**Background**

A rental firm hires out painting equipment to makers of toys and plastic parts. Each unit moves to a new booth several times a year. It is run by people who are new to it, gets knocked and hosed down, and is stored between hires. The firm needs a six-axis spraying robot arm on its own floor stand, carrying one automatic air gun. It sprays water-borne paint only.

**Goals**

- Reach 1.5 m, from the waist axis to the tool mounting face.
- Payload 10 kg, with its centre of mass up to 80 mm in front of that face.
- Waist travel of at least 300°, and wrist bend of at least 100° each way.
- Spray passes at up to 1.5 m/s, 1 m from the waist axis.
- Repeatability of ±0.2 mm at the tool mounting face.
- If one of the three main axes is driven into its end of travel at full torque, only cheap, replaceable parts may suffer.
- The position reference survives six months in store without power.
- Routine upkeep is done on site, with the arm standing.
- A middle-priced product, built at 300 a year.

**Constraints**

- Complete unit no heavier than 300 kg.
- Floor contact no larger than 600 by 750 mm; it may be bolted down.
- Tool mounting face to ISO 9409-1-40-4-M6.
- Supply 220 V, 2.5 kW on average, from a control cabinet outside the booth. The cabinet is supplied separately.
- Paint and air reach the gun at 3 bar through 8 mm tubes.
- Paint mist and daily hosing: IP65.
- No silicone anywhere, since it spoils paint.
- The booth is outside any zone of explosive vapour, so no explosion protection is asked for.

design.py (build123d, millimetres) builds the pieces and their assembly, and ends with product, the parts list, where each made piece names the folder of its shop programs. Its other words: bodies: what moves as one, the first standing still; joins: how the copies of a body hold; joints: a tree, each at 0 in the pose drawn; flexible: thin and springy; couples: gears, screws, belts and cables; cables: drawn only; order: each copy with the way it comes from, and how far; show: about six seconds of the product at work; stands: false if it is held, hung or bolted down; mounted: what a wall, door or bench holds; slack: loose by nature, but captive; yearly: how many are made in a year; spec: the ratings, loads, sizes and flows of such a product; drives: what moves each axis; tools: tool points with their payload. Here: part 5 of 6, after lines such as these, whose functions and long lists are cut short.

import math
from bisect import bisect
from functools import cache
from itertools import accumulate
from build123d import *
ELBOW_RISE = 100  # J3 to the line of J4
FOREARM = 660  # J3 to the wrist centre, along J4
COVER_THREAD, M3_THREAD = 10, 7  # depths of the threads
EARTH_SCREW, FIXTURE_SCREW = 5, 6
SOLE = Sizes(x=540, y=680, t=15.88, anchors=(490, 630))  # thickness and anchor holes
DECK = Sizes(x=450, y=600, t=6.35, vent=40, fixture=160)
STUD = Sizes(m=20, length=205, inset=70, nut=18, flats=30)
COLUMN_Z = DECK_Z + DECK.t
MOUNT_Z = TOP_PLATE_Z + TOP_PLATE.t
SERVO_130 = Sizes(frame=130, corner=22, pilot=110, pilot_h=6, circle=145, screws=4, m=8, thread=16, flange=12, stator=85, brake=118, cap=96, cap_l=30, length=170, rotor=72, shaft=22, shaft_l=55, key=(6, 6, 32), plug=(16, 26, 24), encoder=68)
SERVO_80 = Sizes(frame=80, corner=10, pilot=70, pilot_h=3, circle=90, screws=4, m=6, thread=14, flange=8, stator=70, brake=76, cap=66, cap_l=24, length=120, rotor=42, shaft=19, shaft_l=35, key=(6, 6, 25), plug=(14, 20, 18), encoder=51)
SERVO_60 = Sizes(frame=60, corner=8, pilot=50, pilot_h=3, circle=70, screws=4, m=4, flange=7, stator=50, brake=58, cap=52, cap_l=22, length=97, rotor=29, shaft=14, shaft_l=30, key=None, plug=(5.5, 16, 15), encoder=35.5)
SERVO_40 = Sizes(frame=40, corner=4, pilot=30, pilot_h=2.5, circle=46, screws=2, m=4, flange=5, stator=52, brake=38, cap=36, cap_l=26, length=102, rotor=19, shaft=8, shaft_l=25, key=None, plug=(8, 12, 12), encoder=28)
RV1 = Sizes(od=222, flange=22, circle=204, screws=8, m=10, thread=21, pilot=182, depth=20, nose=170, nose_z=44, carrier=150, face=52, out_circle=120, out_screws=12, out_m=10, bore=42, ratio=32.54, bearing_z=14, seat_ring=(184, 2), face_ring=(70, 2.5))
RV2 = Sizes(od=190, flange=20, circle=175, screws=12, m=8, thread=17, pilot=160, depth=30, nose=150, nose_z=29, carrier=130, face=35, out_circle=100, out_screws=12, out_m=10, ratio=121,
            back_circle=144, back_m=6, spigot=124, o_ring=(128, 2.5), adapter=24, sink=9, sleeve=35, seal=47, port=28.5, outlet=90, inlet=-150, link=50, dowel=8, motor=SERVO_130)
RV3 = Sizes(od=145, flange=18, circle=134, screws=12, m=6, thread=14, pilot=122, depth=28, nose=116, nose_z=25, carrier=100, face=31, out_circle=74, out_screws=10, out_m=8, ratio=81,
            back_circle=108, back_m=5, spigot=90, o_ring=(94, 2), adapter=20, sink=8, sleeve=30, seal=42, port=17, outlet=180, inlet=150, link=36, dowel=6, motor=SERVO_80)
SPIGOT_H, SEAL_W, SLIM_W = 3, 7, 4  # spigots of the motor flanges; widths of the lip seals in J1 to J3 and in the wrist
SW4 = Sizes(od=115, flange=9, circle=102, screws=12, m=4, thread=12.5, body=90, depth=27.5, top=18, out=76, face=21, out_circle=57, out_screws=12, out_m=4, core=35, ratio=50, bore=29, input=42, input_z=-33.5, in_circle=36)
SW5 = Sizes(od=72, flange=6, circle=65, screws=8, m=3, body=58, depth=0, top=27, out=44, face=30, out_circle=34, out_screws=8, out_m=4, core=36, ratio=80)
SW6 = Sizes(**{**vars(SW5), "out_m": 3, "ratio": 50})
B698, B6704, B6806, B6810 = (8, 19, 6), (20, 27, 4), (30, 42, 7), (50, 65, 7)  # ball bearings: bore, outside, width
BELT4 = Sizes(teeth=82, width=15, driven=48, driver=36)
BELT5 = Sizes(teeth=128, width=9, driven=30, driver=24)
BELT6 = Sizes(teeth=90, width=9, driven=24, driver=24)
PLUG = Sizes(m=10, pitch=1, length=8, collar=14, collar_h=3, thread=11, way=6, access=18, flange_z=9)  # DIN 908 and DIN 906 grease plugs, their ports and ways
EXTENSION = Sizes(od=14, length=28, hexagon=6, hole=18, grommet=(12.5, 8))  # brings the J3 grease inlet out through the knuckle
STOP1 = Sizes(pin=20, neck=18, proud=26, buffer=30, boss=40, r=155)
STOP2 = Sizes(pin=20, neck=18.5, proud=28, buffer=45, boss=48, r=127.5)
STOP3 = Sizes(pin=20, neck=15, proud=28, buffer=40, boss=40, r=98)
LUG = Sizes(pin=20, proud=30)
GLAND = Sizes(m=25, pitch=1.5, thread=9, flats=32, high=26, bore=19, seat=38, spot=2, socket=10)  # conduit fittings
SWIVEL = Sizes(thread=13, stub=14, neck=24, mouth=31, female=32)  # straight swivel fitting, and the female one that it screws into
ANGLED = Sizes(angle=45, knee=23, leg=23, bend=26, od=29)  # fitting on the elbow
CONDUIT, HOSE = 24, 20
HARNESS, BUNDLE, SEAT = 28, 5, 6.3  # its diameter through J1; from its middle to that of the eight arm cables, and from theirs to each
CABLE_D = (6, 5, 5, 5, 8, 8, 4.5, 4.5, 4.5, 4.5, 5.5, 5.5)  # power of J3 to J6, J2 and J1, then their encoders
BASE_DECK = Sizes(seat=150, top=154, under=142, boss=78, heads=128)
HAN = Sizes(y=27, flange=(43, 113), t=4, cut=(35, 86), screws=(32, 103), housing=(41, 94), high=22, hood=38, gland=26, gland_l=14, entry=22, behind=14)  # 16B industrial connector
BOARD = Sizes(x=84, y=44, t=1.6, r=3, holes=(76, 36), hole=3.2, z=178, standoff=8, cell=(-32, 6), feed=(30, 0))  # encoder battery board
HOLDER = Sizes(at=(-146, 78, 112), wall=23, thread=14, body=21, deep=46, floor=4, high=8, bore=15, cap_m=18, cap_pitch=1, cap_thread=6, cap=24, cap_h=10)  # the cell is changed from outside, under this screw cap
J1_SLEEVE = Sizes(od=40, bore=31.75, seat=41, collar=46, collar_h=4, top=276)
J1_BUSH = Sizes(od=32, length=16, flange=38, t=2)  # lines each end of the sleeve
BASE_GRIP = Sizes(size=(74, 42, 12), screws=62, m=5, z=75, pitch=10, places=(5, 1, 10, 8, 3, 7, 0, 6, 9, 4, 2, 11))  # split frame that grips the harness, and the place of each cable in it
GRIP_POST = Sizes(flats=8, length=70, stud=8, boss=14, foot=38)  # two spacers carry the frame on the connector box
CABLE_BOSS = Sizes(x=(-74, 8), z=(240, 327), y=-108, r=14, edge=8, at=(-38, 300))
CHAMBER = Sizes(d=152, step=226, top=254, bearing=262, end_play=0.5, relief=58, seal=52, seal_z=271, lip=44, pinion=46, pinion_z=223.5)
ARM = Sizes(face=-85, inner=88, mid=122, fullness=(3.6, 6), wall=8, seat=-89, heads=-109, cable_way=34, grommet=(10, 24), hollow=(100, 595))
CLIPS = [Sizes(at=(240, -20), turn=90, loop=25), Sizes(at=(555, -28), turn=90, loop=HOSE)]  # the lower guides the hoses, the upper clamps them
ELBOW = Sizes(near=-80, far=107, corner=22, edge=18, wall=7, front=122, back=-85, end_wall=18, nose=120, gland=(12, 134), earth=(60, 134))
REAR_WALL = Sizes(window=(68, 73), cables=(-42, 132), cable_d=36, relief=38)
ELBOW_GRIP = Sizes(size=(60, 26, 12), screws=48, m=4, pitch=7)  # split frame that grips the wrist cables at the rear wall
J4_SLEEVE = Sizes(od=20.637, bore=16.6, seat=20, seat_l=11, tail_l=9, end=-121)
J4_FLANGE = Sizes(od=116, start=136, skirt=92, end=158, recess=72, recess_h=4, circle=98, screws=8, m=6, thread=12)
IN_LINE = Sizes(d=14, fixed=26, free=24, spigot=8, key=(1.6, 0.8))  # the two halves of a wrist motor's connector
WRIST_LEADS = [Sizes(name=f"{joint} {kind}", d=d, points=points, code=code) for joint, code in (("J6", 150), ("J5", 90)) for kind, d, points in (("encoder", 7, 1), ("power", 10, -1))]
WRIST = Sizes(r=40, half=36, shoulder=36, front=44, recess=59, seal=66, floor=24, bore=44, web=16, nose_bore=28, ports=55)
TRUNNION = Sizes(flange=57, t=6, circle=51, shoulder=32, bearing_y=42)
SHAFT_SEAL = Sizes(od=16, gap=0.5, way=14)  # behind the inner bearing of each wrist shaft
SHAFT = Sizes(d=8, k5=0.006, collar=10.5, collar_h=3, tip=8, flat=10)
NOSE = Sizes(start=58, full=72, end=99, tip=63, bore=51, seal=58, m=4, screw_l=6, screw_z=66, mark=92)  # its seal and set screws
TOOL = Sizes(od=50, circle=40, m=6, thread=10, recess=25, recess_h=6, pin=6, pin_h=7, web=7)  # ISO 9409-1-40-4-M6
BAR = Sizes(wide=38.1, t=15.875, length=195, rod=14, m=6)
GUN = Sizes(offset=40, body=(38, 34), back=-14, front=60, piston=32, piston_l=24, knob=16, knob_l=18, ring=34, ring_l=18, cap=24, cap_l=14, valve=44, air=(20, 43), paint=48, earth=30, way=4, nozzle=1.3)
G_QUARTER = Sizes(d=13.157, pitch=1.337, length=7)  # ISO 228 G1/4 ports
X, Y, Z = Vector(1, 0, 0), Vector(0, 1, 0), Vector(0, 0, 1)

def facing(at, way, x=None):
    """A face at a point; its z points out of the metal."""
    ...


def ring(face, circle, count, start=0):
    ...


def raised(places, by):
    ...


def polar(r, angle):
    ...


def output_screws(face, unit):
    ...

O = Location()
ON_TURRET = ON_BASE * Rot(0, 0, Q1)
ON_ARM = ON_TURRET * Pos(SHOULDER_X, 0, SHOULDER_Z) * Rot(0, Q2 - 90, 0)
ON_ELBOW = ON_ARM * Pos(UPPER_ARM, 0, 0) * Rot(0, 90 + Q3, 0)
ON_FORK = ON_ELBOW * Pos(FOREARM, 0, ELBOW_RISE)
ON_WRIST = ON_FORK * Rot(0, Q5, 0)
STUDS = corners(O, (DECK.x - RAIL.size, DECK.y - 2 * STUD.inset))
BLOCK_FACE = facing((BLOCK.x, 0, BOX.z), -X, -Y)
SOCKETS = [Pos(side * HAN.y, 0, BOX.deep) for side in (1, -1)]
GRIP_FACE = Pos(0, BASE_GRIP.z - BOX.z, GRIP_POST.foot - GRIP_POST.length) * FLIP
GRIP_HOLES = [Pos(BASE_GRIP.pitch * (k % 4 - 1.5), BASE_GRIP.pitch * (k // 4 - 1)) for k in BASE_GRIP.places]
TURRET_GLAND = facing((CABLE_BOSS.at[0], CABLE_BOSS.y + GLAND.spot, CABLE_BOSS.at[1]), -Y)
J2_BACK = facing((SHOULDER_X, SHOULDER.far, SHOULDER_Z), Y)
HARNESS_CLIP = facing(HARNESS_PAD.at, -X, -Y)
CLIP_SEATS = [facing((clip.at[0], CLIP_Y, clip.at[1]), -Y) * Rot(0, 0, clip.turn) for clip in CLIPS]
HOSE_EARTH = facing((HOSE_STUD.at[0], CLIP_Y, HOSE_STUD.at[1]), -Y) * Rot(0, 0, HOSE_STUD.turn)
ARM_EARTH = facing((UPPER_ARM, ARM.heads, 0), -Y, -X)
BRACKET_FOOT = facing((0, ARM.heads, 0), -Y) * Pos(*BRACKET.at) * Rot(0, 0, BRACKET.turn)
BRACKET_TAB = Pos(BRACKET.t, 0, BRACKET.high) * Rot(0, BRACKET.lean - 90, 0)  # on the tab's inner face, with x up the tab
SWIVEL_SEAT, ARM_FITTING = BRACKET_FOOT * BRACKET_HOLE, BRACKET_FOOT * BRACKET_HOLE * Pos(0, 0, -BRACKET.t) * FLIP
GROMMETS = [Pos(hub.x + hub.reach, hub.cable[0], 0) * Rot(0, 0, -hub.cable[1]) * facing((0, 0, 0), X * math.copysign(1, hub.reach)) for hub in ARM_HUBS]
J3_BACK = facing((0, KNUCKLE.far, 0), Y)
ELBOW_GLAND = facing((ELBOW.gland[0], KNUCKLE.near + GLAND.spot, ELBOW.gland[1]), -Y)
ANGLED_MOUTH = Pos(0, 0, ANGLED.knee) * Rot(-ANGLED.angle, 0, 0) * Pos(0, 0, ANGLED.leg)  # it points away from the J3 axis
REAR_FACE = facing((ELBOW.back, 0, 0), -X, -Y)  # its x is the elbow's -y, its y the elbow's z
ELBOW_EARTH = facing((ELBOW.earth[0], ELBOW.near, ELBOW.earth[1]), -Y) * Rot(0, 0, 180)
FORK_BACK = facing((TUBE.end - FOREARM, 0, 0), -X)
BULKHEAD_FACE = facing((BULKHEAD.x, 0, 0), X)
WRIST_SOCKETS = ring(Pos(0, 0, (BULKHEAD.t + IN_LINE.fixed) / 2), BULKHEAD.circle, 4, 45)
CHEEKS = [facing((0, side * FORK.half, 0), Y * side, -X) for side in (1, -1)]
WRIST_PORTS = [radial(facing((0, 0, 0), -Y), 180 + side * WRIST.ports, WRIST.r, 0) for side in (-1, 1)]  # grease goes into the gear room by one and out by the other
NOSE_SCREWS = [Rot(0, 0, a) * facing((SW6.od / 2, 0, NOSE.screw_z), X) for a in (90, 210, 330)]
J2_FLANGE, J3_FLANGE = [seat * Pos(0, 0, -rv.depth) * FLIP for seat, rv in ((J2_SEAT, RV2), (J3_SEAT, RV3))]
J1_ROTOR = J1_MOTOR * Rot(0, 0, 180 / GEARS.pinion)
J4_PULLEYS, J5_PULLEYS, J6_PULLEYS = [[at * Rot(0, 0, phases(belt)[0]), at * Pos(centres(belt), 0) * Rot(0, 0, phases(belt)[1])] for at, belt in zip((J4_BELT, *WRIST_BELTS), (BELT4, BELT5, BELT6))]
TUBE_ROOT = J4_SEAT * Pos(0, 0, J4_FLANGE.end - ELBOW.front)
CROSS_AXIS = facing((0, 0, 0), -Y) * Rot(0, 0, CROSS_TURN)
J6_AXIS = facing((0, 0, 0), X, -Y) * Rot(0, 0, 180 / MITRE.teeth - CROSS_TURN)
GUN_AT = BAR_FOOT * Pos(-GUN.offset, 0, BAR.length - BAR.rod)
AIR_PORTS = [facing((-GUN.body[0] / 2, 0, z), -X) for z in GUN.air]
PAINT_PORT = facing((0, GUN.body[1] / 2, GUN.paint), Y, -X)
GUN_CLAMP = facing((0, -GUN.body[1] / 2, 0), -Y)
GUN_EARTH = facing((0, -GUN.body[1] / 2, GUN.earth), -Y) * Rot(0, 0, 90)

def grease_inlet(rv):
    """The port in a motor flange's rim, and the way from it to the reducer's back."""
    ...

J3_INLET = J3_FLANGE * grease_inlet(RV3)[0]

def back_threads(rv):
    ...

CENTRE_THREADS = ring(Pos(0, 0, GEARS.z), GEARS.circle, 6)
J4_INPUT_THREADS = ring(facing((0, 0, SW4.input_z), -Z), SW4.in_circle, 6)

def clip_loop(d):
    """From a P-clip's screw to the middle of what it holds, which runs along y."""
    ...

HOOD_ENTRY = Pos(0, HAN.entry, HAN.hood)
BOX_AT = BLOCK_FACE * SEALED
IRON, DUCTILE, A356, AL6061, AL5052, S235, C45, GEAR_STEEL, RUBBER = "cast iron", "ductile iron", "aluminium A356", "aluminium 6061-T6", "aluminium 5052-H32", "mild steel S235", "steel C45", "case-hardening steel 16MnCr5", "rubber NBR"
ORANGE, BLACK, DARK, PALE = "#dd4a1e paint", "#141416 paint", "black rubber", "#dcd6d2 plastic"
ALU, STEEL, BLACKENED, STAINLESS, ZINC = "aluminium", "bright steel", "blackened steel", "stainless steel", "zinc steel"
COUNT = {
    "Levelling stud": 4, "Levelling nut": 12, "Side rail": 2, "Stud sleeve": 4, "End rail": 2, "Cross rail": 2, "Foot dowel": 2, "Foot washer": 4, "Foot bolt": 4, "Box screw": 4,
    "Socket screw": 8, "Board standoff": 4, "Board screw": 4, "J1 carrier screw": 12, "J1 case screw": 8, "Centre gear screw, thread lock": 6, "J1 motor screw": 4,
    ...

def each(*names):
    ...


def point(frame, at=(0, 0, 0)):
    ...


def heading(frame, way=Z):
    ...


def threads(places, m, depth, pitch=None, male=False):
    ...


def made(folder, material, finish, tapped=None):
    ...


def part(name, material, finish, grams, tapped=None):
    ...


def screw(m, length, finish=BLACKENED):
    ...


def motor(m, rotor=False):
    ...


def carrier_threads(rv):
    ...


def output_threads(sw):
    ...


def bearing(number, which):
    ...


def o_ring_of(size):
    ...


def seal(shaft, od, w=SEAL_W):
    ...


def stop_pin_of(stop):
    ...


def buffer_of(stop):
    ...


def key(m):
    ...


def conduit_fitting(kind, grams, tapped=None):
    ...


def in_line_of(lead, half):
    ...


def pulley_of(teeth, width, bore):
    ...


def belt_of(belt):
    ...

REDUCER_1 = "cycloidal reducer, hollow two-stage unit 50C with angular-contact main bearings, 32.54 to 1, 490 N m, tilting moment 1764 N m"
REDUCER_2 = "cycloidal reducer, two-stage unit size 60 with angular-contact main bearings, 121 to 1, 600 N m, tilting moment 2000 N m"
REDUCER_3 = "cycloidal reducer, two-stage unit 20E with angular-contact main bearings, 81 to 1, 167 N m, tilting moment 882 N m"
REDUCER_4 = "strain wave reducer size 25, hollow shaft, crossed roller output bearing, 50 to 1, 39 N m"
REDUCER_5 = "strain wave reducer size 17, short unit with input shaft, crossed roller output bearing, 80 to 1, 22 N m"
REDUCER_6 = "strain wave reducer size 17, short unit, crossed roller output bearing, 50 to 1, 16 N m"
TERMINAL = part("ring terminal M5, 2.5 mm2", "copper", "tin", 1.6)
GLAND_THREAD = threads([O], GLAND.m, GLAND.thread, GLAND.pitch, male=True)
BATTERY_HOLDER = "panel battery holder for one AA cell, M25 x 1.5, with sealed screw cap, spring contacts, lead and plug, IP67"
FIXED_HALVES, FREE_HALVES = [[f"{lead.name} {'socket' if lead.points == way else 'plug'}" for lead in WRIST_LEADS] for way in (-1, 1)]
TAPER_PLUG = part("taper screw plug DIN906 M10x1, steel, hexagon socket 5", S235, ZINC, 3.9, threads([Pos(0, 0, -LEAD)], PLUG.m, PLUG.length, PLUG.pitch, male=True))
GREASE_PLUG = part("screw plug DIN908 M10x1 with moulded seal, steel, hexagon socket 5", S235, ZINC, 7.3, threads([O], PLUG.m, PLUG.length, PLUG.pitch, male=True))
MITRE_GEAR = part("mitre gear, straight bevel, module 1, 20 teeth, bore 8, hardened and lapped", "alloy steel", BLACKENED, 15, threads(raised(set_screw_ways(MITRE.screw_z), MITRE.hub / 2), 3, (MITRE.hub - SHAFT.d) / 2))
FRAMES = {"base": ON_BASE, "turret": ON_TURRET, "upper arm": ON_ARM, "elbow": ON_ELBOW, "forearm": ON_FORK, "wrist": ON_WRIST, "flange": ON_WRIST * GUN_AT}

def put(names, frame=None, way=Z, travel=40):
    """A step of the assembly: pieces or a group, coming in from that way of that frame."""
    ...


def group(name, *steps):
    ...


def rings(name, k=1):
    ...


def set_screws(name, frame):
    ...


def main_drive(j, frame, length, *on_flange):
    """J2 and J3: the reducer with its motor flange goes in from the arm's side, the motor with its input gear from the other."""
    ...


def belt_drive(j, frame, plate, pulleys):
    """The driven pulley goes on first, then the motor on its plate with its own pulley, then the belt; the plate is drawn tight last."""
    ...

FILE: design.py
def cartridge(name, housing, frame, wet):
    """A wrist shaft with its seal, its two bearings and its mitre gear; wet is the side whose grease the seal holds."""
    return group(name, put(housing), put(f"{name} seal", frame, wet, 20),
                 group(f"{name} with bearing", put(name), put(rings(f"{name} bearing", 2), frame, -Z, 50)), put(f"@{name} with bearing", frame, Z, 50),
                 put(rings(f"{name} bearing", 1), frame, -Z, 25),  # pressed by both rings at once, with the shaft's far end on the anvil
                 put(f"{name} mitre gear", frame, -Z, 20), *set_screws(f"{name} gear screw", frame))


def from_the_side(name, frame, start=0, lift=25):
    """A ring of screws or washers with something above it: each comes in from the side, then goes down."""
    ways = [(heading(frame), heading(at, X)) for at in ring(frame, 0, COUNT[name], start)]
    return [{"put": [copy], "path": [[lift * v for v in up], [120 * v for v in out]]} for copy, (up, out) in zip(each(name), ways)]


def earthed(name, frame):
    return [put(f"{name} earth terminal", frame, Z, 15), put(f"{name} earth screw", frame, Z, 15)]


def cover(name, gasket, screws, frame, travel):
    return [put(gasket, frame, Z, travel), put(name, frame, Z, travel), put(screws, frame, Z, travel)]


# Screws in reducers, motors and flanges are class 12.9 and have thread lock; those through a housing's wall have thread sealant.
# Pins, dowels and sleeves are pressed in on the bench, before a bearing lies behind what takes them.
# The foot and the flanges of motors, reducers and forearm are set in liquid gasket, which is not drawn
ORDER = [
    # pedestal
    put("Sole plate"), put("Levelling stud", O, Z, 20), put(each("Levelling nut")[:4], O, Z, 200), put(each("Levelling nut")[4:8], O, Z, 100),
    group("stand", put("Side rail-1"), put("End rail", O), put("Cross rail", O), put("Side rail-2", O), put("Stud sleeve", O, Z, 60), put("Deck plate", O), put("Column", O), put("Top plate", O)),
    put("@stand", O, Z, 90), put(each("Levelling nut")[8:], O, Z, 30),
    # J1, built with the turret upside down
    group("J1 sleeve", put("J1 cable sleeve"), put("J1 sleeve bush-1", O, Z, 20), put("J1 sleeve bush-2", O, -Z, 20)),
    group("base", put("Base"), put("@J1 sleeve", O, -Z, 290), put("J1 stop pin", O, Z, 50), put("J1 stop buffer", O, Z, 30), put("J1 drain plug", O, Y, 15)),
    # both bearings are pressed onto the centre shaft on the bench; their outer rings then slide into the H7 seats of turret and carrier, between two shoulders
    group("centre gear", put("J1 reducer input"), put(rings("J1 lower bearing"), O, -Z, 15), put("Centre gear", O), put("Centre gear screw, thread lock", O), put(rings("J1 upper bearing"), O, Z, 15)),
    group("J1 reducer", put(["J1 reducer carrier", "J1 reducer case"]), put("J1 case O-ring", O), put("J1 carrier O-ring", O, -Z, 10)),
    group("waist", put("Turret"), put("J1 stop lug", ON_TURRET, X, 45), put("J2 stop pin", ON_TURRET, -Y, 50),
          put("Skirt plug, thread lock", O, Z, 15), put("J1 V-ring", O, -Z, 30), put("J1 lip seal", O, -Z, 80), put("@centre gear", O, -Z, 70), put("@J1 reducer", O, -Z, 50), put("J1 case screw", O, -Z, 50),
          put("@base", O, -Z, 150), put("J1 carrier screw", O, -Z, 160)),
    put("@waist", O), put("Foot dowel", O, Z, 45), *from_the_side("Foot washer", O, 45), *from_the_side("Foot bolt", O, 45, 50),
    put("J1 grease plug-1", ON_TURRET, -Y, 15), put("J1 grease plug-2", ON_TURRET, Y, 15),
    group("J1 motor", put(["J1 motor", "J1 motor rotor"]), put("J1 key", ON_TURRET * J1_ROTOR, X, 15), put("Pinion", O, -Z, 55), put("Pinion washer", O, -Z, 10), put("Pinion screw, thread lock", O, -Z, 25)),
    put("@J1 motor", O, Z, 130), put("J1 motor screw", O, Z, 100),
    # J2, upper arm, J3
    *main_drive("J2", ON_TURRET, 190, put("J2 inlet plug", ON_TURRET * J2_FLANGE * grease_inlet(RV2)[0], Z, 15)), put("Turret conduit fitting", ON_TURRET, -Y, 15),
    put("Upper arm", ON_ARM, -Y), put("J2 load ring", ON_ARM, -Y, 70), put("J2 carrier screw", ON_ARM, -Y, 100), put("J2 grease plug", ON_ARM, -Y, 100),
    *[{"put": [copy], "path": [[-ARM.grommet[1] * 1.5 * v for v in heading(ON_ARM * at)], [70 * v for v in heading(ON_ARM, -Y)]]} for copy, at in zip(each("Arm grommet"), GROMMETS)],
    put("Conduit bracket", ON_ARM, -Y, 70), put("Bracket screw, thread lock", ON_ARM, -Y, 80), put(["Swivel stub", "Swivel nose"], ON_ARM * SWIVEL_SEAT, Z, 15),
    {"put": each("Arm conduit fitting"), "path": [[15 * v for v in heading(ON_ARM * ARM_FITTING)], [70 * v for v in heading(ON_ARM * BRACKET_FOOT * BRACKET_TAB, X)]]},
    group("drive tube", put("J4 drive tube"), put(rings("J4 sleeve bearing"), ON_ELBOW, -X, 10)),
    group("J4 reducer", put(["J4 reducer case", "J4 reducer output", "J4 reducer input"]), put("@drive tube", ON_ELBOW, -X, 10), put("J4 tube screw, thread lock", ON_ELBOW, -X, 15)),
    group("elbow", put("Elbow housing"), put("J3 stop pin", ON_ELBOW, -Y, 50), *main_drive("J3", ON_ELBOW, 180), *[put(f"J3 inlet {name}", ON_ELBOW * J3_INLET, Z, 35) for name in ("grommet", "extension", "plug")],
          put("Elbow conduit fitting", ON_ELBOW, -Y, 15), put("J4 guard tube", ON_ELBOW, X, 210),
          put("@J4 reducer", ON_ELBOW, X, 250), put("J4 case screw", ON_ELBOW, X, 30), put(rings("J4 tube bearing"), ON_ELBOW, -X, 45), *belt_drive("J4", ON_ELBOW, "J4 motor plate", J4_PULLEYS)),
    put("@elbow", ON_ARM, Y), put("J3 load ring", ON_ARM, -Y, 70), put("J3 carrier screw", ON_ARM, -Y, 100), put("J3 grease plug", ON_ARM, -Y, 100),
    # forearm and wrist
    group("J4 flange", put("J4 flange"), put("J4 cable sleeve", ON_ELBOW, -X, 25), put("Sleeve circlip", ON_ELBOW, X, 15), put("Forearm dowel", ON_ELBOW, X, 15)),
    put("@J4 flange", ON_ELBOW, X, 280), put("J4 output screw", ON_ELBOW, X, 25), put("Forearm tube", ON_ELBOW, X, 15), *from_the_side("Forearm screw", ON_ELBOW * TUBE_ROOT),
    group("sockets", put("Socket bulkhead"), put(FIXED_HALVES, ON_FORK, X, 25)), put("@sockets", ON_FORK, X, 35), put(FREE_HALVES, ON_FORK, X, 15),  # the motors' leads are plugged in before the wrist goes on
    cartridge("J6 shaft", "J6 bearing carrier", ON_WRIST * J6_AXIS, Z), cartridge("Cross shaft", "Trunnion", ON_WRIST * CROSS_AXIS, -Z),
    group("bearing cap", put("Bearing cap"), put(rings("J5 support bearing"), ON_FORK, Y, 15), put("Trunnion seal", ON_FORK, Y, 10)),
    group("wrist housing", put("Wrist housing"), put("J5 reducer seal", ON_FORK, Y, 10), *[put(copy, ON_WRIST * at, Z, 15) for copy, at in zip(each("Wrist grease plug"), WRIST_PORTS)]),
    group("nose", put("Wrist nose"), put("Flange seal", ON_WRIST, X, 10)), group("tool flange", put("Tool flange"), put("Tool dowel", ON_WRIST, X, 15)),
    group("wrist", put("Wrist fork"), put("Fork dowel", ON_FORK, -X, 15), put("@wrist housing", ON_FORK, X, 100),
          put(["J5 reducer case", "J5 reducer output", "J5 reducer input"], ON_FORK, Y), put("J5 case screw", ON_FORK, Y, 20), put("J5 output screw", ON_FORK, -Y, 85),
          put("@J6 shaft", ON_WRIST, X, 50), put("J6 wave generator", ON_WRIST, X, 15), put("Generator washer", ON_WRIST, X, 15), put("Generator screw, thread lock", ON_WRIST, X, 20),
          put(["J6 reducer case", "J6 reducer output"], ON_WRIST, X, 25), put("J6 case screw", ON_WRIST, X, 40),
          put("@Cross shaft", ON_FORK, -Y, 55), put("Trunnion screw", ON_FORK, -Y, 45), put("@bearing cap", ON_FORK, -Y, 35), put("Bearing cap screw", ON_FORK, -Y, 20),
          put("@nose", ON_WRIST, X, 25), *[put(copy, ON_WRIST * facing((0, 0, 0), X) * at, Z, 10) for copy, at in zip(each("Nose screw, thread lock"), NOSE_SCREWS)],
          put("@tool flange", ON_WRIST, X, 30), put("Tool flange screw", ON_WRIST, X),
          *belt_drive("J6", ON_FORK, "Wrist motor plate-2", J6_PULLEYS), *belt_drive("J5", ON_FORK, "Wrist motor plate-1", J5_PULLEYS)),
    put("@wrist", ON_FORK, X, 35), *from_the_side("Fork screw", ON_FORK * FORK_BACK),
    # wiring and covers; the harness is drawn in with bare crimp contacts, and its plugs' housings go on afterwards
    put("Harness clip", ON_TURRET, Z, 40), put("Harness clip screw", ON_TURRET, -X, 15),
    put("Elbow cable grip", ON_ELBOW, -X, 40), put("Elbow grip screw", ON_ELBOW, -X, 40), *earthed("Arm", ON_ARM * ARM_EARTH), *earthed("Elbow", ON_ELBOW * ELBOW_EARTH),
    put("Board standoff", O, -X, 15), put("Battery board", O, -X, 15), put("Board screw", O, -X, 15), put("Earth terminal", O, -X, 15), put("Earth screw", O, -X, 15),
    put("Battery holder", O, Y, 50), put("Encoder battery", O, Y, 55), put("Battery cap", O, Y, 15),
    # the box is wired while it stands clear of the base, on the harness's slack, which is fed back through the window as the box goes on
    group("box", put("Connector box"), put(["Power socket", "Signal socket"], O, -X, 20), put("Socket screw", O, -X, 30), put("Grip spacer, thread lock", O, X, 15), put("Base cable grip", O, X, 15), put("Base grip screw", O, X, 25)),
    *cover("@box", "Box gasket", "Box screw", BLOCK_FACE, 60), put(["Power plug", "Signal plug"], O, -X, 15),
    group("hood", put("Hood"), put("Hood seal", ON_TURRET, X, 10)), put("Hood gasket", O, Z, 120), put("@hood", O, Z, 230), put("Hood screw", O, Z, 200),
    *cover("J2 cover", "J2 gasket", "J2 cover screw", ON_TURRET * J2_BACK, 105), *cover("J3 cover", "J3 gasket", "J3 cover screw", ON_ELBOW * J3_BACK, 25),
    *cover("Rear cover", "Rear gasket", "Rear cover screw", ON_ELBOW * REAR_FACE, 100), *cover("Top cover", "Top gasket", "Top cover screw", ON_ELBOW, 20),
    *cover("Belt cover-1", "Belt gasket-1", each("Belt cover screw")[:7], ON_FORK * CHEEKS[0], 30), *cover("Belt cover-2", "Belt gasket-2", each("Belt cover screw")[7:], ON_FORK * CHEEKS[1], 30),
    put(["Guide clip", "Hose clip"], ON_ARM, -Y, 15), put("Clip screw", ON_ARM, -Y, 30), *earthed("Hose", ON_ARM * HOSE_EARTH),
    # gun
    group("gun holder", put("Gun adapter"), put("Gun extension", ON_WRIST, X, 10), put("Extension screw", ON_WRIST, -X, 30)),
    put("@gun holder", ON_WRIST, X, 15), put("Adapter screw", ON_WRIST, X, 25), put("Gun rod", ON_WRIST, -Z, 50), put("Rod screw-1", ON_WRIST, X, 20),
    group("gun", put("Spray gun"), put(each("Gun fitting")[:2], ON_WRIST, -Z, 15), put("Gun fitting-3", ON_WRIST, -Y, 15), *earthed("Gun", ON_WRIST * GUN_AT * GUN_EARTH)),
    put("@gun", ON_WRIST, -Z, 55), put("Rod screw-2", ON_WRIST, Y, 20),
]


def on(body, *places):
    """Corners of a cable's way, in the frame of a link."""
    return [(body, (FRAMES[body] * (at if isinstance(at, Location) else Pos(*at))).position) for at in places]


def laid(way, bend, hanging=False):
    """A way with each corner rounded to the bend radius, as (body, point, heading); one that hangs shares each leg between its corners."""
    legs = [b[1] - a[1] for a, b in zip(way, way[1:])]
    room = [leg.length / (2 if hanging and 0 < k < len(legs) - 1 else 1) for k, leg in enumerate(legs)]
    through = [(*way[0], legs[0].normalized())]
    for k, (body, corner) in enumerate(way[1:-1]):
        a, b = legs[k].normalized(), legs[k + 1].normalized()
        turn = math.radians(a.get_angle(b))
        reach = min(bend * math.tan(turn / 2), *room[k : k + 2])
        middle = [(body, corner + (b - a).normalized() * reach * math.tan(turn / 4), (a + b).normalized())] if turn > 0.6 else []
        through += [(body, corner - a * reach, a), *middle, (body, corner + b * reach, b)]
    return through + [(*way[-1], legs[-1].normalized())]


def alongside(through, by):
    """The same way, shifted by a vector that turns with it."""
    shifted, last = [], through[0][2]
    for body, at, along in through:
        by -= (last + along) * (by.dot(along) / (1 + last.dot(along)))
        shifted.append((body, at + by, last := along))
    return shifted


def cable(d, finish, through):
    kept = [p for p, last in zip(through, [None, *through]) if not last or (p[1] - last[1]).length > 0.2 * d]
    return {"d": d, "finish": finish, "through": [[body, point(Pos(at)), heading(O, along)] for body, at, along in kept]}


def in_clip(k, before, after):
    loop = CLIP_SEATS[k] * clip_loop(CLIPS[k].loop)
    return on("upper arm", loop * Pos(0, before), loop * Pos(0, -after))


def world(body, *way):
    return Vector(heading(FRAMES[body], way)) * Vector(way).length if any(way) else Vector()


def onward(through, way, bend):
    """A way carried on from its end."""
    return through + laid([through[-1][:2], *way], bend)[1:]


def along(body, frame, *heights):
    """Corners on the z of a frame."""
    return on(body, *[frame * Pos(0, 0, z) for z in heights])


def hung(way):
    """A free loop, in the widest bends that its corners allow."""
    return laid(way, 400, hanging=True)


def backward(through):
    return [(body, at, -way) for body, at, way in through[::-1]]


CONDUIT_BEND = 73
IN_FITTING, GROMMET_END = GLAND.high - 20, sum(ARM.grommet)
# J2 bends a free loop of 560, never tighter than R 74, and twists the cables in it 230 degrees a metre; the loop passes over all that stands on the base
SHOULDER_CONDUIT = (laid(along("turret", TURRET_GLAND, IN_FITTING, GLAND.high), 0)
                    + hung(along("turret", TURRET_GLAND, GLAND.high, GLAND.high + 45) + on("turret", (-49, -338, 226), (119, -372, 272)) + along("upper arm", SWIVEL_SEAT, SWIVEL.mouth + 30, SWIVEL.mouth))
                    + laid(along("upper arm", SWIVEL_SEAT, SWIVEL.mouth, SWIVEL.mouth - GLAND.socket), 0))
# J3 bends a free loop of 500, never tighter than R 77, and twists the cables in it 170 degrees a metre
ARM_CONDUIT = (laid(along("upper arm", ARM_FITTING, SWIVEL.female - GLAND.socket, SWIVEL.female + 32) + along("upper arm", GROMMETS[0], -20, GROMMET_END + 20)
                    + along("upper arm", GROMMETS[1], GROMMET_END + 30, ARM.grommet[0]), CONDUIT_BEND)
               + hung(along("upper arm", GROMMETS[1], ARM.grommet[0], ARM.grommet[0] - 50) + on("upper arm", (695, -255, -14)) + on("elbow", (4, -308, 146)) + along("elbow", ELBOW_GLAND * ANGLED_MOUTH, 86, 0))
               + laid(along("elbow", ELBOW_GLAND * ANGLED_MOUTH, 0, -GLAND.socket), 0))
CLIP_X, CLIP_ACROSS, CLIP_Z = (HARNESS_CLIP * clip_loop(HARNESS)).position
# Under the J1 sleeve the harness hangs in one free turn of 500, which also lets the connector box be drawn 200 off the base.
# J1 twists the bundle over this turn and the 310 on the axis, 210 degrees a metre.
SLACK = hung(on("base", (0, 0, BASE_DECK.heads - J1_SLEEVE.collar_h - J1_BUSH.t), (0, 0, 99), (51, 51, 22), (125, -34, 7), (31, -124, 66), (-71, 0, BASE_GRIP.z), (-112, 0, BASE_GRIP.z)))
TRUNK = laid([SLACK[0][:2]] + on("turret", (0, 0, J1_SLEEVE.top + 15), (9, -6, 345), (9, -8, 377), (CLIP_X, CLIP_ACROSS, CLIP_Z - 17), (CLIP_X, CLIP_ACROSS, CLIP_Z + 8)), 45)
ARM_TRUNK = alongside(TRUNK, world("turret", 0, -BUNDLE, 0))
ARM_TRUNK = onward(ARM_TRUNK, on("turret", (CLIP_X, CLIP_ACROSS - BUNDLE, 475), (-7, -60, 475), (-7, -60, 410), (-7, -40, 304), (CABLE_BOSS.at[0], -84, CABLE_BOSS.at[1])) + [SHOULDER_CONDUIT[0][:2]], 22)
ARM_TRUNK = onward(ARM_TRUNK + SHOULDER_CONDUIT[1:] + ARM_CONDUIT, along("elbow", ELBOW_GLAND, ANGLED.knee, 0), ANGLED.bend)


def socket_pin(k):
    """Where a cable meets its socket's insert, in the order in which it lies in the grip."""
    socket = k // 6
    row, column = divmod(sorted(BASE_GRIP.places[6 * socket : 6 * socket + 6]).index(BASE_GRIP.places[k]), 2)
    return BOX_AT * SOCKETS[socket] * Pos(BASE_GRIP.pitch * (column - 0.5), -BASE_GRIP.pitch * (row + 1), -HAN.behind)


def from_socket(k, trunk, *way):
    """From a socket through the box's grip, round the slack turn, up the J1 sleeve with a trunk, and on from its end."""
    # between insert and grip the cores are fanned out singly, and are drawn in their jackets
    d, hole = CABLE_D[k], BOX_AT * GRIP_FACE * GRIP_HOLES[k]
    start = laid(along("base", socket_pin(k), 0, -18) + along("base", hole, -18, BASE_GRIP.size[2]), 3.5 * d)
    slack = backward(alongside(SLACK, trunk[0][1] - SLACK[0][1]))[2:]
    return cable(d, POWER if k < 6 else SIGNAL, start + slack + onward(trunk, way, 3.2 * d))


def base_cable(k, slot, top, *way):
    """To the J1 or the J2 motor: slot is its place in the harness, top the height at which it turns over."""
    trunk = alongside(TRUNK, world("turret", *polar(*slot), 0))
    return from_socket(k, trunk, ("turret", trunk[-1][1] + Z * (top - CLIP_Z - 8)), *on("turret", *way))


def arm_cable(k, seat, run, way):
    """On through the conduits, in which seat is its place, to the motors in the elbow and the forearm."""
    trunk = alongside(ARM_TRUNK, world("turret", *polar(*seat), 0))
    _, end, ahead = trunk[-1]
    return from_socket(k, trunk, ("elbow", end + ahead * (GLAND.high - IN_FITTING + run)), *way)


def down_j4(k):
    """Through the elbow's grip and along the J4 sleeve to a socket in the forearm; J4 twists it over 600."""
    # each needs an in-line plug under the top cover, to be parted when the J4 belt is changed; it is still to be chosen and given room, and the cable is drawn unbroken
    (i, j), socket = ((1, 1), (-1, 1), (-1, -1), (1, -1))[k], BULKHEAD_FACE * WRIST_SOCKETS[k]
    y, z, turn = REAR_WALL.cables[0] + ELBOW_GRIP.pitch / 2 * i, REAR_WALL.cables[1] + ELBOW_GRIP.pitch / 2 * j, J4_SLEEVE.end - 19 - 2 * (j - i)
    return (on("elbow", (ELBOW.back + 40, y, z), (turn, y, z), (turn, 3.2 * i, ELBOW_RISE + 3.2 * j))
            + on("forearm", (J4_FLANGE.end + 60 - FOREARM, 3.2 * i, 3.2 * j), socket * Pos(0, 0, -70), socket * Pos(0, 0, -IN_LINE.fixed)))


def motor_lead(k, d, finish, *way):
    """From a plug in the forearm to a wrist motor; the slack for plugging it in is not drawn."""
    plug = BULKHEAD_FACE * WRIST_SOCKETS[k]
    return cable(d, finish, laid(on("forearm", plug * Pos(0, 0, IN_LINE.free), plug * Pos(0, 0, IN_LINE.free + 6), *way), 3.2 * d))


def barrel(terminal, beyond=0):
    return terminal * Pos(0, 14 + beyond, 2.4)


def box_lead(d, finish, *way):
    return cable(d, finish, laid(on("base", *[BLOCK_FACE * Pos(*at) for at in way]), 3.5 * d))


DECK_TOP = COLUMN_Z - MOUNT_Z
WRAP_START, WRAP_END = (112, -198, 75), (-100, -10, -48)  # of the wrapped hoses: by the base, and seen from the gun
HOSE_WAY = laid(on("base", WRAP_START, (200, -135, 250)) + on("upper arm", (20, -186, -66)) + in_clip(0, 50, 60) + in_clip(1, 60, 50) + on("upper arm", (742, -240, -78), (745, -375, -276))
                + on("forearm", (-250, -450, -5)) + on("flange", (-142, 70, -168), WRAP_END), 400, hanging=True)
HOSE_CLAMP = CLIP_SEATS[1] * clip_loop(HOSE)
HOSE_LOOP = HOSE_WAY[min(range(len(HOSE_WAY)), key=lambda k: (HOSE_WAY[k][1] - (ON_ARM * HOSE_CLAMP).position).length) + 1 :]  # from the upper clip to the gun: 1290 long, for 1115 at full stretch


def cabinet_cable(k, d):
    entry = BOX_AT * SOCKETS[k] * Pos(0, 0, HAN.high) * HOOD_ENTRY * Pos(0, 0, HAN.gland_l)
    x, y, z = entry.position
    return cable(d, DARK, laid(on("base", entry, (x - 52, y, z), (x - 52, y + 30, 30), (-190, y + 150, DECK_TOP + d / 2), (-60, y + 230, DECK_TOP + d / 2)), 52))


def supply_tube(k, *way):
    """The three tubes leave their wrap and run over the deck toward the pump."""
    (x, y, z), low = WRAP_START, DECK_TOP + 4
    return cable(8, PALE, laid(on("base", (x + 5 * k, y, z), (x - 32 + 12 * k, y - 4, z - 70), (10 + 28 * k, -245 - 9 * k, low), *[(*at[:2], low + at[2]) for at in way]), 150, hanging=True))


def gun_tube(k, port, *way):
    x, y, z = WRAP_END
    return cable(8, PALE, laid(on("flange", (x, y + 5 * k, z), *way, port * Pos(0, 0, 48), port * Pos(0, 0, 10)), 28))


# Supply, from the controller's cabinet, which is left out. It holds a breaker for each rail and the gun's three-way air valves;
# its stop button drops the drives' contactor and vents the trigger air, and the brakes close.
#   220 V three-phase from six servo drives, through the power socket: J1, J2 8 A (24 A peak) on 1.5 mm2; J3 4.2 A (13 A) on 0.75 mm2; J4 1.6 A, J5 and J6 1.1 A on 0.3 mm2.
#   24 V 3 A from the brake relays: one pair in each motor's power cable. With the 18 phases, that takes 30 of the power socket's 32 poles.
#   5 V 1 A and one RS-485 pair for each encoder from its drive, through the signal socket.
#   3.6 V 0.3 mA from the cell, through the battery board, to the battery pair of each encoder cable at the signal socket.
#   Earth from the power socket to the base's own screw, and on in each power cable; leads of their own bond the upper arm and the gun.
# The twelve motor and encoder cables are robot cable, rated for a twist of 360 degrees a metre.
POWER, SIGNAL, EARTH_LEAD = "orange rubber", "green rubber", "yellow rubber"
CABLES = [
    cabinet_cable(0, 16), cabinet_cable(1, 14),
    box_lead(2, "red rubber", (-32, -16, -29), (-4, -16, -29), (-4, -10, 8), (-4, 20, 18), (-32, 40, 26), (-32, 56, 26), (-32, 56, BOARD.standoff + BOARD.t)),  # cell to board
    # these two leads are long enough for the box to stand 200 off the base
    box_lead(3, DARK, (30, 50, BOARD.standoff + BOARD.t), (30, 50, 33), (8, 72, 33), (-58, 72, 33), (-58, 0, 22), (-27, 0, 22), (-27, 24, 22), (-27, 24, 43)),  # board to encoders
    box_lead(3, EARTH_LEAD, (52, 24, 2.4), (52, 44, 2.4), (57, 62, 20), (57, 40, 38), (57, -62, 30), (57, -62, 8), (57, -10, 12), (27, 24, 20), (27, 24, 43)),  # earth
    base_cable(5, (9.8, 115), 475, (-17, 50, 475), (-17, 50, 361), (-17, 13, 361)),  # J1
    base_cable(11, (11, 155), 465, (-29, 34, 465), (-29, 34, 430), (-29, 13, 430)),
    base_cable(4, (9.8, 65), 499, (47, 28, 450), (47, 59, 450)),  # J2
    base_cable(10, (11, 25), 488, (40, 10, 445), (48, 45, 419), (52, 88, 421), (60, 140, 419), (60, 140, 437)),
    arm_cable(0, (0, 0), 30, on("elbow", (-45, -25, 70), (-47, 49, 45), (-47, 49, 10))),  # J3
    arm_cable(6, (SEAT, 0), 22, on("elbow", (-33, -28, 62), (-44, 86, 52), (-44, 86, 10))),
    arm_cable(1, (SEAT, 51), 45, on("elbow", (-44, 60, 155), (-44, 60, 135.5))),  # J4
    arm_cable(7, (SEAT, 103), 45, on("elbow", (-10, 60, 153), (-10, 60, 135.5))),
    arm_cable(2, (SEAT, 154), 22, down_j4(3)), motor_lead(3, 5, POWER, (-186, 4, -2), (-179.5, 4, -2)),  # J5
    arm_cable(8, (SEAT, 206), 16, down_j4(2)), motor_lead(2, 4.5, SIGNAL, (-186, -25, -2), (-179.5, -25, -2)),
    arm_cable(3, (SEAT, 257), 16, down_j4(1)), motor_lead(1, 5, POWER, (-183, -5, 25), (-123, -2, 26), (-123, -2, 6)),  # J6
    arm_cable(9, (SEAT, 309), 22, down_j4(0)), motor_lead(0, 4.5, SIGNAL, (-183, 10, 25), (-123, 29, 26), (-123, 29, 6)),
    cable(CONDUIT, PALE, SHOULDER_CONDUIT), cable(CONDUIT, PALE, ARM_CONDUIT),
    # the upper arm is bonded to the elbow from the J3 axis, and the gun to the upper arm through the hoses' wrap, from the clip that holds it
    cable(3, EARTH_LEAD, laid(on("upper arm", barrel(ARM_EARTH), barrel(ARM_EARTH, 11), ARM_EARTH * Pos(0, 25, 65)) + on("elbow", ELBOW_EARTH * Pos(0, 25, 94), barrel(ELBOW_EARTH, 11), barrel(ELBOW_EARTH)), 10)),
    cable(3, EARTH_LEAD, laid(on("upper arm", barrel(HOSE_EARTH), barrel(HOSE_EARTH, 12), HOSE_CLAMP * Pos(0, 22), HOSE_CLAMP), 12)
          + onward(HOSE_LOOP, on("flange", (-60, -30, GUN.earth), barrel(GUN_EARTH, 20), barrel(GUN_EARTH)), 12)),
    # paint, atomising air and trigger air: three tubes in one wrap, which slides in the lower clip, is held by the upper one and hangs free to the gun
    # for J1 and J2 it draws on a metre of slack between deck and pump, which is not drawn
    cable(HOSE, PALE, HOSE_WAY),
    supply_tube(-1, (-120, -236, 0), (-DECK.x / 2, -150, 0)), supply_tube(0, (-120, -245, 0), (-DECK.x / 2, -165, 0)), supply_tube(1, (-120, -290, 0), (-250, -270, 0), (-250, -200, 130), (-135, -110, 145), (-135, -10, 0), (-DECK.x / 2, 30, 0)),
    gun_tube(-1, AIR_PORTS[0], (-82, -8, -8)), gun_tube(0, AIR_PORTS[1], (-84, -4, 0)), gun_tube(1, PAINT_PORT, (-72, 20, 5), (-45, 65, 35)),
]

product = {
    "name": "Six-axis spray-painting robot arm",
    "yearly": 300,
    "pieces": {
        "Sole plate": made("sole_plate", S235, BLACK, threads(raised(STUDS, SOLE.t), STUD.m, SOLE.t)),
        "Levelling stud": dict(bought="ROD M20x205", finish=ZINC),
        "Levelling nut": dict(bought="ISO4032 M20", finish=ZINC),
        "Side rail": made("side_rail", S235, BLACK),
        "Stud sleeve": made("stud_sleeve", S235, BLACK),
        "End rail": made("end_rail", S235, BLACK),
        "Cross rail": made("cross_rail", S235, BLACK),
        "Deck plate": made("deck_plate", S235, BLACK),
        "Column": made("column", S235, BLACK),
        "Top plate": made("top_plate", S235, BLACK),
        "Base": made("base", IRON, ORANGE),
        "Foot dowel": dict(bought="ISO2338 8x35", finish=BLACKENED),
        "Foot washer": dict(bought="ISO7089 M16", finish=BLACKENED),
        "Foot bolt": screw(16, 40),

        "Box gasket": made("box_gasket", RUBBER, DARK),
        "Connector box": made("connector_box", A356, ORANGE),
        "Box screw": screw(5, 16, STAINLESS),
        "Power socket": part("heavy-duty connector 16B, bulkhead housing with gasket, locking levers and insert, 32 poles 16 A 500 V + PE", "aluminium", "dark grey paint", 260),
        "Power plug": part("heavy-duty connector 16B, keyed hood with top entry, 32 poles 16 A 500 V + PE", "aluminium", "dark grey paint", 300),
        "Signal socket": part("heavy-duty connector 16B, bulkhead housing with gasket, locking levers and insert, 40 poles 10 A 250 V + PE", "aluminium", "dark grey paint", 260),
        "Signal plug": part("heavy-duty connector 16B, keyed hood with top entry, 40 poles 10 A 250 V + PE", "aluminium", "dark grey paint", 300),
        "Socket screw": screw(4, 10, STAINLESS),
        "Board standoff": part("brass hexagon spacer with stud, thread M3, 8 long", "brass", "brass", 1.8, threads([O], 3, 6, male=True) + threads([Pos(0, 0, BOARD.standoff)], 3, 6)),
        "Battery board": made("battery_board", "FR4", "green plastic"),
        "Board screw": screw(3, 6, STAINLESS),
        "Battery holder": part(BATTERY_HOLDER, "PA6", "black plastic", 20, threads([O], GLAND.m, HOLDER.thread, GLAND.pitch, male=True) + threads([Pos(0, 0, HOLDER.high)], HOLDER.cap_m, HOLDER.cap_thread + 2, HOLDER.cap_pitch)),
        "Encoder battery": part("lithium thionyl chloride cell ER14505, size AA, 3.6 V 2.4 Ah, not rechargeable", "steel", "purple plastic", 19),
        "Battery cap": part(BATTERY_HOLDER, "PA6", "black plastic", 6, threads([O], HOLDER.cap_m, HOLDER.cap_thread, HOLDER.cap_pitch, male=True)),
        "Earth terminal": TERMINAL,
        "Earth screw": screw(5, 8, STAINLESS),
        "Grip spacer, thread lock": part("steel hexagon spacer with stud, thread M5, 70 long", "steel", ZINC, 30, threads([O], BASE_GRIP.m, GRIP_POST.stud, male=True) + threads([Pos(0, 0, GRIP_POST.length)], BASE_GRIP.m, COVER_THREAD)),
        "Base cable grip": part("split cable entry frame 74 x 42 with strain relief inserts for 12 cables", "PA6", "black plastic", 40),
        "Base grip screw": screw(5, 20, STAINLESS),
        "J1 stop pin": made("j1_stop_pin", S235, BLACKENED),
        "J1 stop buffer": buffer_of(STOP1),
        "J1 drain plug": TAPER_PLUG,
        "J1 reducer carrier": part(REDUCER_1, "alloy steel", STEEL, 7000, threads(output_screws(Pos(0, 0, RV1.face), RV1), RV1.out_m, 21)),
        "J1 reducer case": part(REDUCER_1, "alloy steel", BLACKENED, 6800),
        "J1 reducer input": part(REDUCER_1, "alloy steel", STEEL, 800, threads(CENTRE_THREADS, 5, 10)),
        "J1 carrier O-ring": o_ring_of(RV1.face_ring),
        "J1 case O-ring": o_ring_of(RV1.seat_ring),
        "J1 carrier screw": screw(10, 40),
        "J1 case screw": screw(10, 40),
        "J1 cable sleeve": made("j1_sleeve", C45, STEEL),
        "J1 sleeve bush": part("flanged plain bush 28 x 32 x 16, flange 38, plastic", "acetal (POM)", "white plastic", 5),
        "J1 lower bearing outer ring": bearing(6810, "outer"),
        "J1 lower bearing inner ring": bearing(6810, "inner"),
        "J1 upper bearing outer ring": bearing(6810, "outer"),
        "J1 upper bearing inner ring": bearing(6810, "inner"),
        "J1 lip seal": seal(J1_SLEEVE.od, CHAMBER.seal),
        "Centre gear": made("centre_gear", GEAR_STEEL, STEEL),
        "Centre gear screw, thread lock": screw(5, 16),
        "Turret": made("turret", DUCTILE, ORANGE),  # grade 500-7
        "J1 V-ring": part("V-ring V-250L, axial seal for shafts of 235 to 265, FKM", "rubber FKM", "brown rubber", 50),
        "Skirt plug, thread lock": dict(bought="ISO4026 M8x10", finish=STAINLESS),
        "J1 motor": motor(SERVO_130),
        "J1 motor rotor": motor(SERVO_130, rotor=True),
        "J1 motor screw": screw(8, 25),
        "J1 key": key(SERVO_130),
        "Pinion": made("pinion", GEAR_STEEL, STEEL),
        "Pinion washer": part("shaft end washer 6.6 x 30 x 3, steel", "steel", BLACKENED, 16),
        "Pinion screw, thread lock": screw(6, 16),
        "J1 grease plug": GREASE_PLUG,
        "J1 stop lug": stop_pin_of(LUG),
        "Harness clip": part("P-clip 28 mm, band 14 wide, rubber-lined steel, M6", "steel", ZINC, 18),
        "Harness clip screw": screw(6, 12, STAINLESS),
        "Hood gasket": made("hood_gasket", RUBBER, DARK),
        "Hood seal": made("hood_seal", "foam", DARK),
        "Hood": made("hood", A356, ORANGE),
        "Hood screw": screw(5, 16, STAINLESS),
        "Turret conduit fitting": conduit_fitting("straight", 22, GLAND_THREAD),
        "J2 reducer case": part(REDUCER_2, "alloy steel", BLACKENED, 4600, threads(back_threads(RV2), RV2.back_m, 2 * RV2.back_m)),
        "J2 reducer carrier": part(REDUCER_2, "alloy steel", STEEL, 5200, carrier_threads(RV2)),
        "J2 reducer input gear": part(REDUCER_2, "alloy steel", STEEL, 300),
        "J2 case screw": screw(8, 35),
        "J2 carrier dowel": dict(bought="ISO2338 8x24"),
        "J2 load ring": made("j2_load_ring", C45, BLACKENED),
        "J2 carrier screw": screw(10, 40),
        "J2 grease plug": GREASE_PLUG,
        "J2 inlet plug": TAPER_PLUG,
        "J2 O-ring": o_ring_of(RV2.o_ring),
        "J2 motor flange": made("j2_motor_flange", AL6061, ALU),
        "J2 lip seal": seal(RV2.sleeve, RV2.seal),
        "J2 flange screw": screw(6, 25),
        "J2 motor": motor(SERVO_130),
        "J2 motor rotor": motor(SERVO_130, rotor=True),
        "J2 motor screw": screw(8, 25),
        "J2 key": key(SERVO_130),
        "J2 sealing ring": part("flat sealing ring DIN 7603 6 x 10 x 1, copper", "copper", "copper", 0.4),
        "J2 input screw, thread lock": screw(6, 20),
        "J2 gasket": made("j2_gasket", RUBBER, DARK),
        "J2 cover": made("j2_cover", A356, ORANGE),
        "J2 cover screw": screw(5, 16, STAINLESS),
        "J2 stop pin": made("j2_stop_pin", S235, BLACKENED),
        "J2 stop buffer": buffer_of(STOP2),
        "Upper arm": made("upper_arm", A356, ORANGE),
        "Guide clip": part("P-clip 25 mm, band 14 wide, steel, M6", "steel", ZINC, 18),
        "Hose clip": part("P-clip 20 mm, band 14 wide, rubber-lined steel, M6", "steel", ZINC, 16),
        "Clip screw": screw(6, 12, STAINLESS),
        "Conduit bracket": made("conduit_bracket", S235, ZINC),
        "Bracket screw, thread lock": screw(5, 12, STAINLESS),
        "Arm conduit fitting": conduit_fitting("straight female", 24, threads([Pos(0, 0, SWIVEL.thread - 1)], GLAND.m, SWIVEL.thread - 1, GLAND.pitch)),
        "Swivel stub": conduit_fitting("straight swivel", 12, threads([O], GLAND.m, SWIVEL.thread, GLAND.pitch, male=True)),
        "Swivel nose": conduit_fitting("straight swivel", 12),
        "Arm grommet": part("rubber grommet sleeve 35 x 25 x 24, for a 34 mm hole", RUBBER, DARK, 14),
        "Arm earth terminal": TERMINAL,
        "Arm earth screw": screw(5, 8, STAINLESS),
        "Hose earth terminal": TERMINAL,
        "Hose earth screw": screw(5, 8, STAINLESS),
        "Elbow housing": made("elbow_housing", A356, ORANGE),
        "J3 reducer case": part(REDUCER_3, "alloy steel", BLACKENED, 2300, threads(back_threads(RV3), RV3.back_m, 2 * RV3.back_m)),
        "J3 reducer carrier": part(REDUCER_3, "alloy steel", STEEL, 2300, carrier_threads(RV3)),
        "J3 reducer input gear": part(REDUCER_3, "alloy steel", STEEL, 170),
        "J3 case screw": screw(6, 30),
        "J3 carrier dowel": dict(bought="ISO2338 6x24"),
        "J3 load ring": made("j3_load_ring", C45, BLACKENED),
        "J3 carrier screw": screw(8, 40),
        "J3 grease plug": GREASE_PLUG,
        "J3 inlet extension": part("grease nipple extension M10x1, taper male to female, 28 long, steel", "steel", ZINC, 28, threads([O], PLUG.m, PLUG.length, PLUG.pitch, male=True) + threads([Pos(0, 0, EXTENSION.length)], PLUG.m, PLUG.thread, PLUG.pitch)),
        "J3 inlet grommet": part("rubber grommet sleeve 19 x 13.5 x 8, for an 18 mm hole", RUBBER, DARK, 1.4),
        "J3 inlet plug": TAPER_PLUG,
        "J3 O-ring": o_ring_of(RV3.o_ring),
        "J3 motor flange": made("j3_motor_flange", AL6061, ALU),
        "J3 lip seal": seal(RV3.sleeve, RV3.seal),
        "J3 flange screw": screw(5, 20),
        "J3 motor": motor(SERVO_80),
        "J3 motor rotor": motor(SERVO_80, rotor=True),
        "J3 motor screw": screw(6, 20),
        "J3 key": key(SERVO_80),
        "J3 sealing ring": part("flat sealing ring DIN 7603 6 x 10 x 1, copper", "copper", "copper", 0.4),
        "J3 input screw, thread lock": screw(6, 20),
        "J3 gasket": made("j3_gasket", RUBBER, DARK),
        "J3 cover": made("j3_cover", A356, ORANGE),
        "J3 cover screw": screw(5, 16, STAINLESS),
        "J3 stop pin": made("j3_stop_pin", S235, BLACKENED),
        "J3 stop buffer": buffer_of(STOP3),
        "Elbow conduit fitting": conduit_fitting("45 degree adjustable", 30, GLAND_THREAD),
        "Elbow earth terminal": TERMINAL,
        "Elbow earth screw": screw(5, 8, STAINLESS),
        "Elbow cable grip": part("split cable entry frame 60 x 26 with strain relief inserts for 4 cables", "PA6", "black plastic", 20),
        "Elbow grip screw": screw(4, 20, STAINLESS),
        "Top gasket": made("top_gasket", RUBBER, DARK),
        "Top cover": made("top_cover", AL5052, ORANGE),
        "Top cover screw": screw(5, 16, STAINLESS),
        "Rear gasket": made("rear_gasket", RUBBER, DARK),
        "Rear cover": made("rear_cover", A356, ORANGE),
        "Rear cover screw": screw(5, 16, STAINLESS),
        "J4 reducer case": part(REDUCER_4, "alloy steel", ORANGE, 1430),
        "J4 reducer output": part(REDUCER_4, "bearing steel", STEEL, 420, output_threads(SW4)),
        "J4 reducer input": part(REDUCER_4, "alloy steel", STEEL, 200, threads(J4_INPUT_THREADS, 3, 5.6)),
        "J4 case screw": screw(4, 20),
        "J4 drive tube": made("j4_drive_tube", AL6061, ALU),
        "J4 tube screw, thread lock": screw(3, 10),
        "J4 tube bearing outer ring": bearing(6806, "outer"),
        "J4 tube bearing inner ring": bearing(6806, "inner"),
        "J4 sleeve bearing outer ring": bearing(6704, "outer"),
        "J4 sleeve bearing inner ring": bearing(6704, "inner"),
        "J4 guard tube": made("j4_guard", AL6061, ALU),
        "J4 motor": motor(SERVO_60),
        "J4 motor rotor": motor(SERVO_60, rotor=True),
        "J4 motor plate": made("j4_motor_plate", S235, ZINC),
        "J4 motor screw": screw(4, 12),
        "J4 plate screw": screw(5, 16),
        "J4 driven pulley": pulley_of(BELT4.driven, BELT4.width, B6806[0]),
        "J4 driven pulley screw, thread lock": dict(bought="ISO4026 M4x5", finish=BLACKENED),
        "J4 motor pulley": pulley_of(BELT4.driver, BELT4.width, SERVO_60.shaft),
        "J4 motor pulley screw, thread lock": dict(bought="ISO4026 M4x5", finish=BLACKENED),
        "J4 belt": belt_of(BELT4),
        "J4 flange": made("j4_flange", AL6061, ORANGE),
        "J4 output screw": screw(4, 16),
        "J4 cable sleeve": made("j4_sleeve", "acetal (POM)", "white plastic"),
        "Sleeve circlip": {**part("shaft circlip DIN 471 20 x 1.2, groove 19 x 1.3", "spring steel", BLACKENED, 1.3), "flexible": True},
        "Forearm tube": made("forearm_tube", A356, ORANGE),
        "Forearm dowel": dict(bought="ISO2338 5x16"),
        "Fork dowel": dict(bought="ISO2338 5x16"),
        "Socket bulkhead": made("socket_bulkhead", RUBBER, DARK),
        **{f"{lead.name} {half}": in_line_of(lead, half) for lead in WRIST_LEADS for half in ("socket", "plug")},
        "Forearm screw": screw(6, 20),
        "Wrist fork": made("wrist_fork", A356, ORANGE),
        "Fork screw": screw(5, 20),
        "Wrist motor plate": made("wrist_motor_plate", S235, ZINC),
        "Belt gasket": made("belt_gasket", RUBBER, DARK),
        "Belt cover": made("belt_cover", A356, ORANGE),
        "Belt cover screw": screw(4, 12, STAINLESS),
        "J5 reducer case": part(REDUCER_5, "alloy steel", STEEL, 380),
        "J5 reducer output": part(REDUCER_5, "bearing steel", STEEL, 130, output_threads(SW5)),
        "J5 reducer input": part(REDUCER_5, "alloy steel", STEEL, 90),
        "J5 case screw": screw(3, 12),
        "J5 output screw": screw(4, 12),
        "J5 motor": motor(SERVO_40),
        "J5 motor rotor": motor(SERVO_40, rotor=True),
        "J5 motor screw": screw(4, 10),
        "J5 plate screw": screw(4, 12),
        "J5 driven pulley": pulley_of(BELT5.driven, BELT5.width, SHAFT.d),
        "J5 driven pulley screw, thread lock": dict(bought="ISO4026 M4x5", finish=BLACKENED),
        "J5 motor pulley": pulley_of(BELT5.driver, BELT5.width, SERVO_40.shaft),
        "J5 motor pulley screw, thread lock": dict(bought="ISO4026 M4x5", finish=BLACKENED),
        "J5 belt": belt_of(BELT5),
        "Wrist housing": made("wrist_housing", AL6061, ORANGE),
        "Wrist grease plug": TAPER_PLUG,
        "J5 reducer seal": seal(SW5.body, WRIST.seal, SLIM_W),
        "Trunnion": made("trunnion", C45, STEEL),
        "Trunnion screw": screw(3, 12),
        "Bearing cap": made("bearing_cap", AL6061, ALU),
        "Bearing cap screw": screw(3, 12),
        "J5 support bearing outer ring": bearing(6806, "outer"),
        "J5 support bearing inner ring": bearing(6806, "inner"),
        "Trunnion seal": seal(TRUNNION.shoulder, B6806[1], SLIM_W),
        "J6 motor": motor(SERVO_40),
        "J6 motor rotor": motor(SERVO_40, rotor=True),
        "J6 motor screw": screw(4, 10),
        "J6 plate screw": screw(4, 12),
        "J6 driven pulley": pulley_of(BELT6.driven, BELT6.width, SHAFT.d),
        "J6 driven pulley screw, thread lock": dict(bought="ISO4026 M4x5", finish=BLACKENED),
        "J6 motor pulley": pulley_of(BELT6.driver, BELT6.width, SERVO_40.shaft),
        "J6 motor pulley screw, thread lock": dict(bought="ISO4026 M4x5", finish=BLACKENED),
        "J6 belt": belt_of(BELT6),
        "Cross shaft": made("cross_shaft", C45, STEEL),
        "Cross shaft seal": seal(SHAFT.d, SHAFT_SEAL.od),
        "Cross shaft bearing outer ring": bearing(698, "outer"),
        "Cross shaft bearing inner ring": bearing(698, "inner"),
        "Cross shaft mitre gear": MITRE_GEAR,
        "Cross shaft gear screw, thread lock": dict(bought="ISO4026 M3x4", finish=BLACKENED),
        "J6 shaft": made("j6_shaft", C45, STEEL),
        "J6 shaft seal": seal(SHAFT.d, SHAFT_SEAL.od),
        "J6 shaft bearing outer ring": bearing(698, "outer"),
        "J6 shaft bearing inner ring": bearing(698, "inner"),
        "J6 shaft mitre gear": MITRE_GEAR,
        "J6 shaft gear screw, thread lock": dict(bought="ISO4026 M3x4", finish=BLACKENED),
        "J6 bearing carrier": made("j6_carrier", AL6061, ORANGE),
        "J6 reducer case": part(REDUCER_6, "alloy steel", ORANGE, 360),
        "J6 reducer output": part(REDUCER_6, "bearing steel", STEEL, 130, output_threads(SW6)),
        "J6 wave generator": part(REDUCER_6, "alloy steel", STEEL, 70),
        "Generator washer": part("large or penny washer ISO7093 M4, 12 x 1, zinc steel", "steel", ZINC, 0.8),
        "Generator screw, thread lock": screw(4, 8),
        "J6 case screw": screw(3, 16),
        "Wrist nose": made("wrist_nose", AL6061, ORANGE),
        "Flange seal": seal(TOOL.od, NOSE.seal, SLIM_W),
        "Nose screw, thread lock": dict(bought="ISO4026 M4x6", finish=BLACKENED),
        "Tool flange": made("tool_flange", C45, BLACKENED),
        "Tool flange screw": screw(3, 12),
        "Tool dowel": dict(bought="ISO2338 6x14"),
        "Gun adapter": made("gun_adapter", AL6061, "black anodised aluminium"),
        "Adapter screw": screw(6, 20, STAINLESS),
        "Gun extension": made("gun_extension", AL6061, ALU),
        "Extension screw": screw(5, 20, STAINLESS),
        "Gun rod": made("gun_rod", "stainless steel 303", STAINLESS),
        "Rod screw": dict(bought="ISO4026 M6x10", finish=BLACKENED),
        "Spray gun": part("automatic air spray gun with stainless paint way, 1.3 nozzle, trigger air 0.3 MPa, G1/4 ports", "aluminium", "dark grey anodised aluminium", 460, threads([GUN_CLAMP], BAR.m, 12) + threads([GUN_EARTH], EARTH_SCREW, COVER_THREAD) + threads([*AIR_PORTS, PAINT_PORT], G_QUARTER.d, 9, G_QUARTER.pitch)),
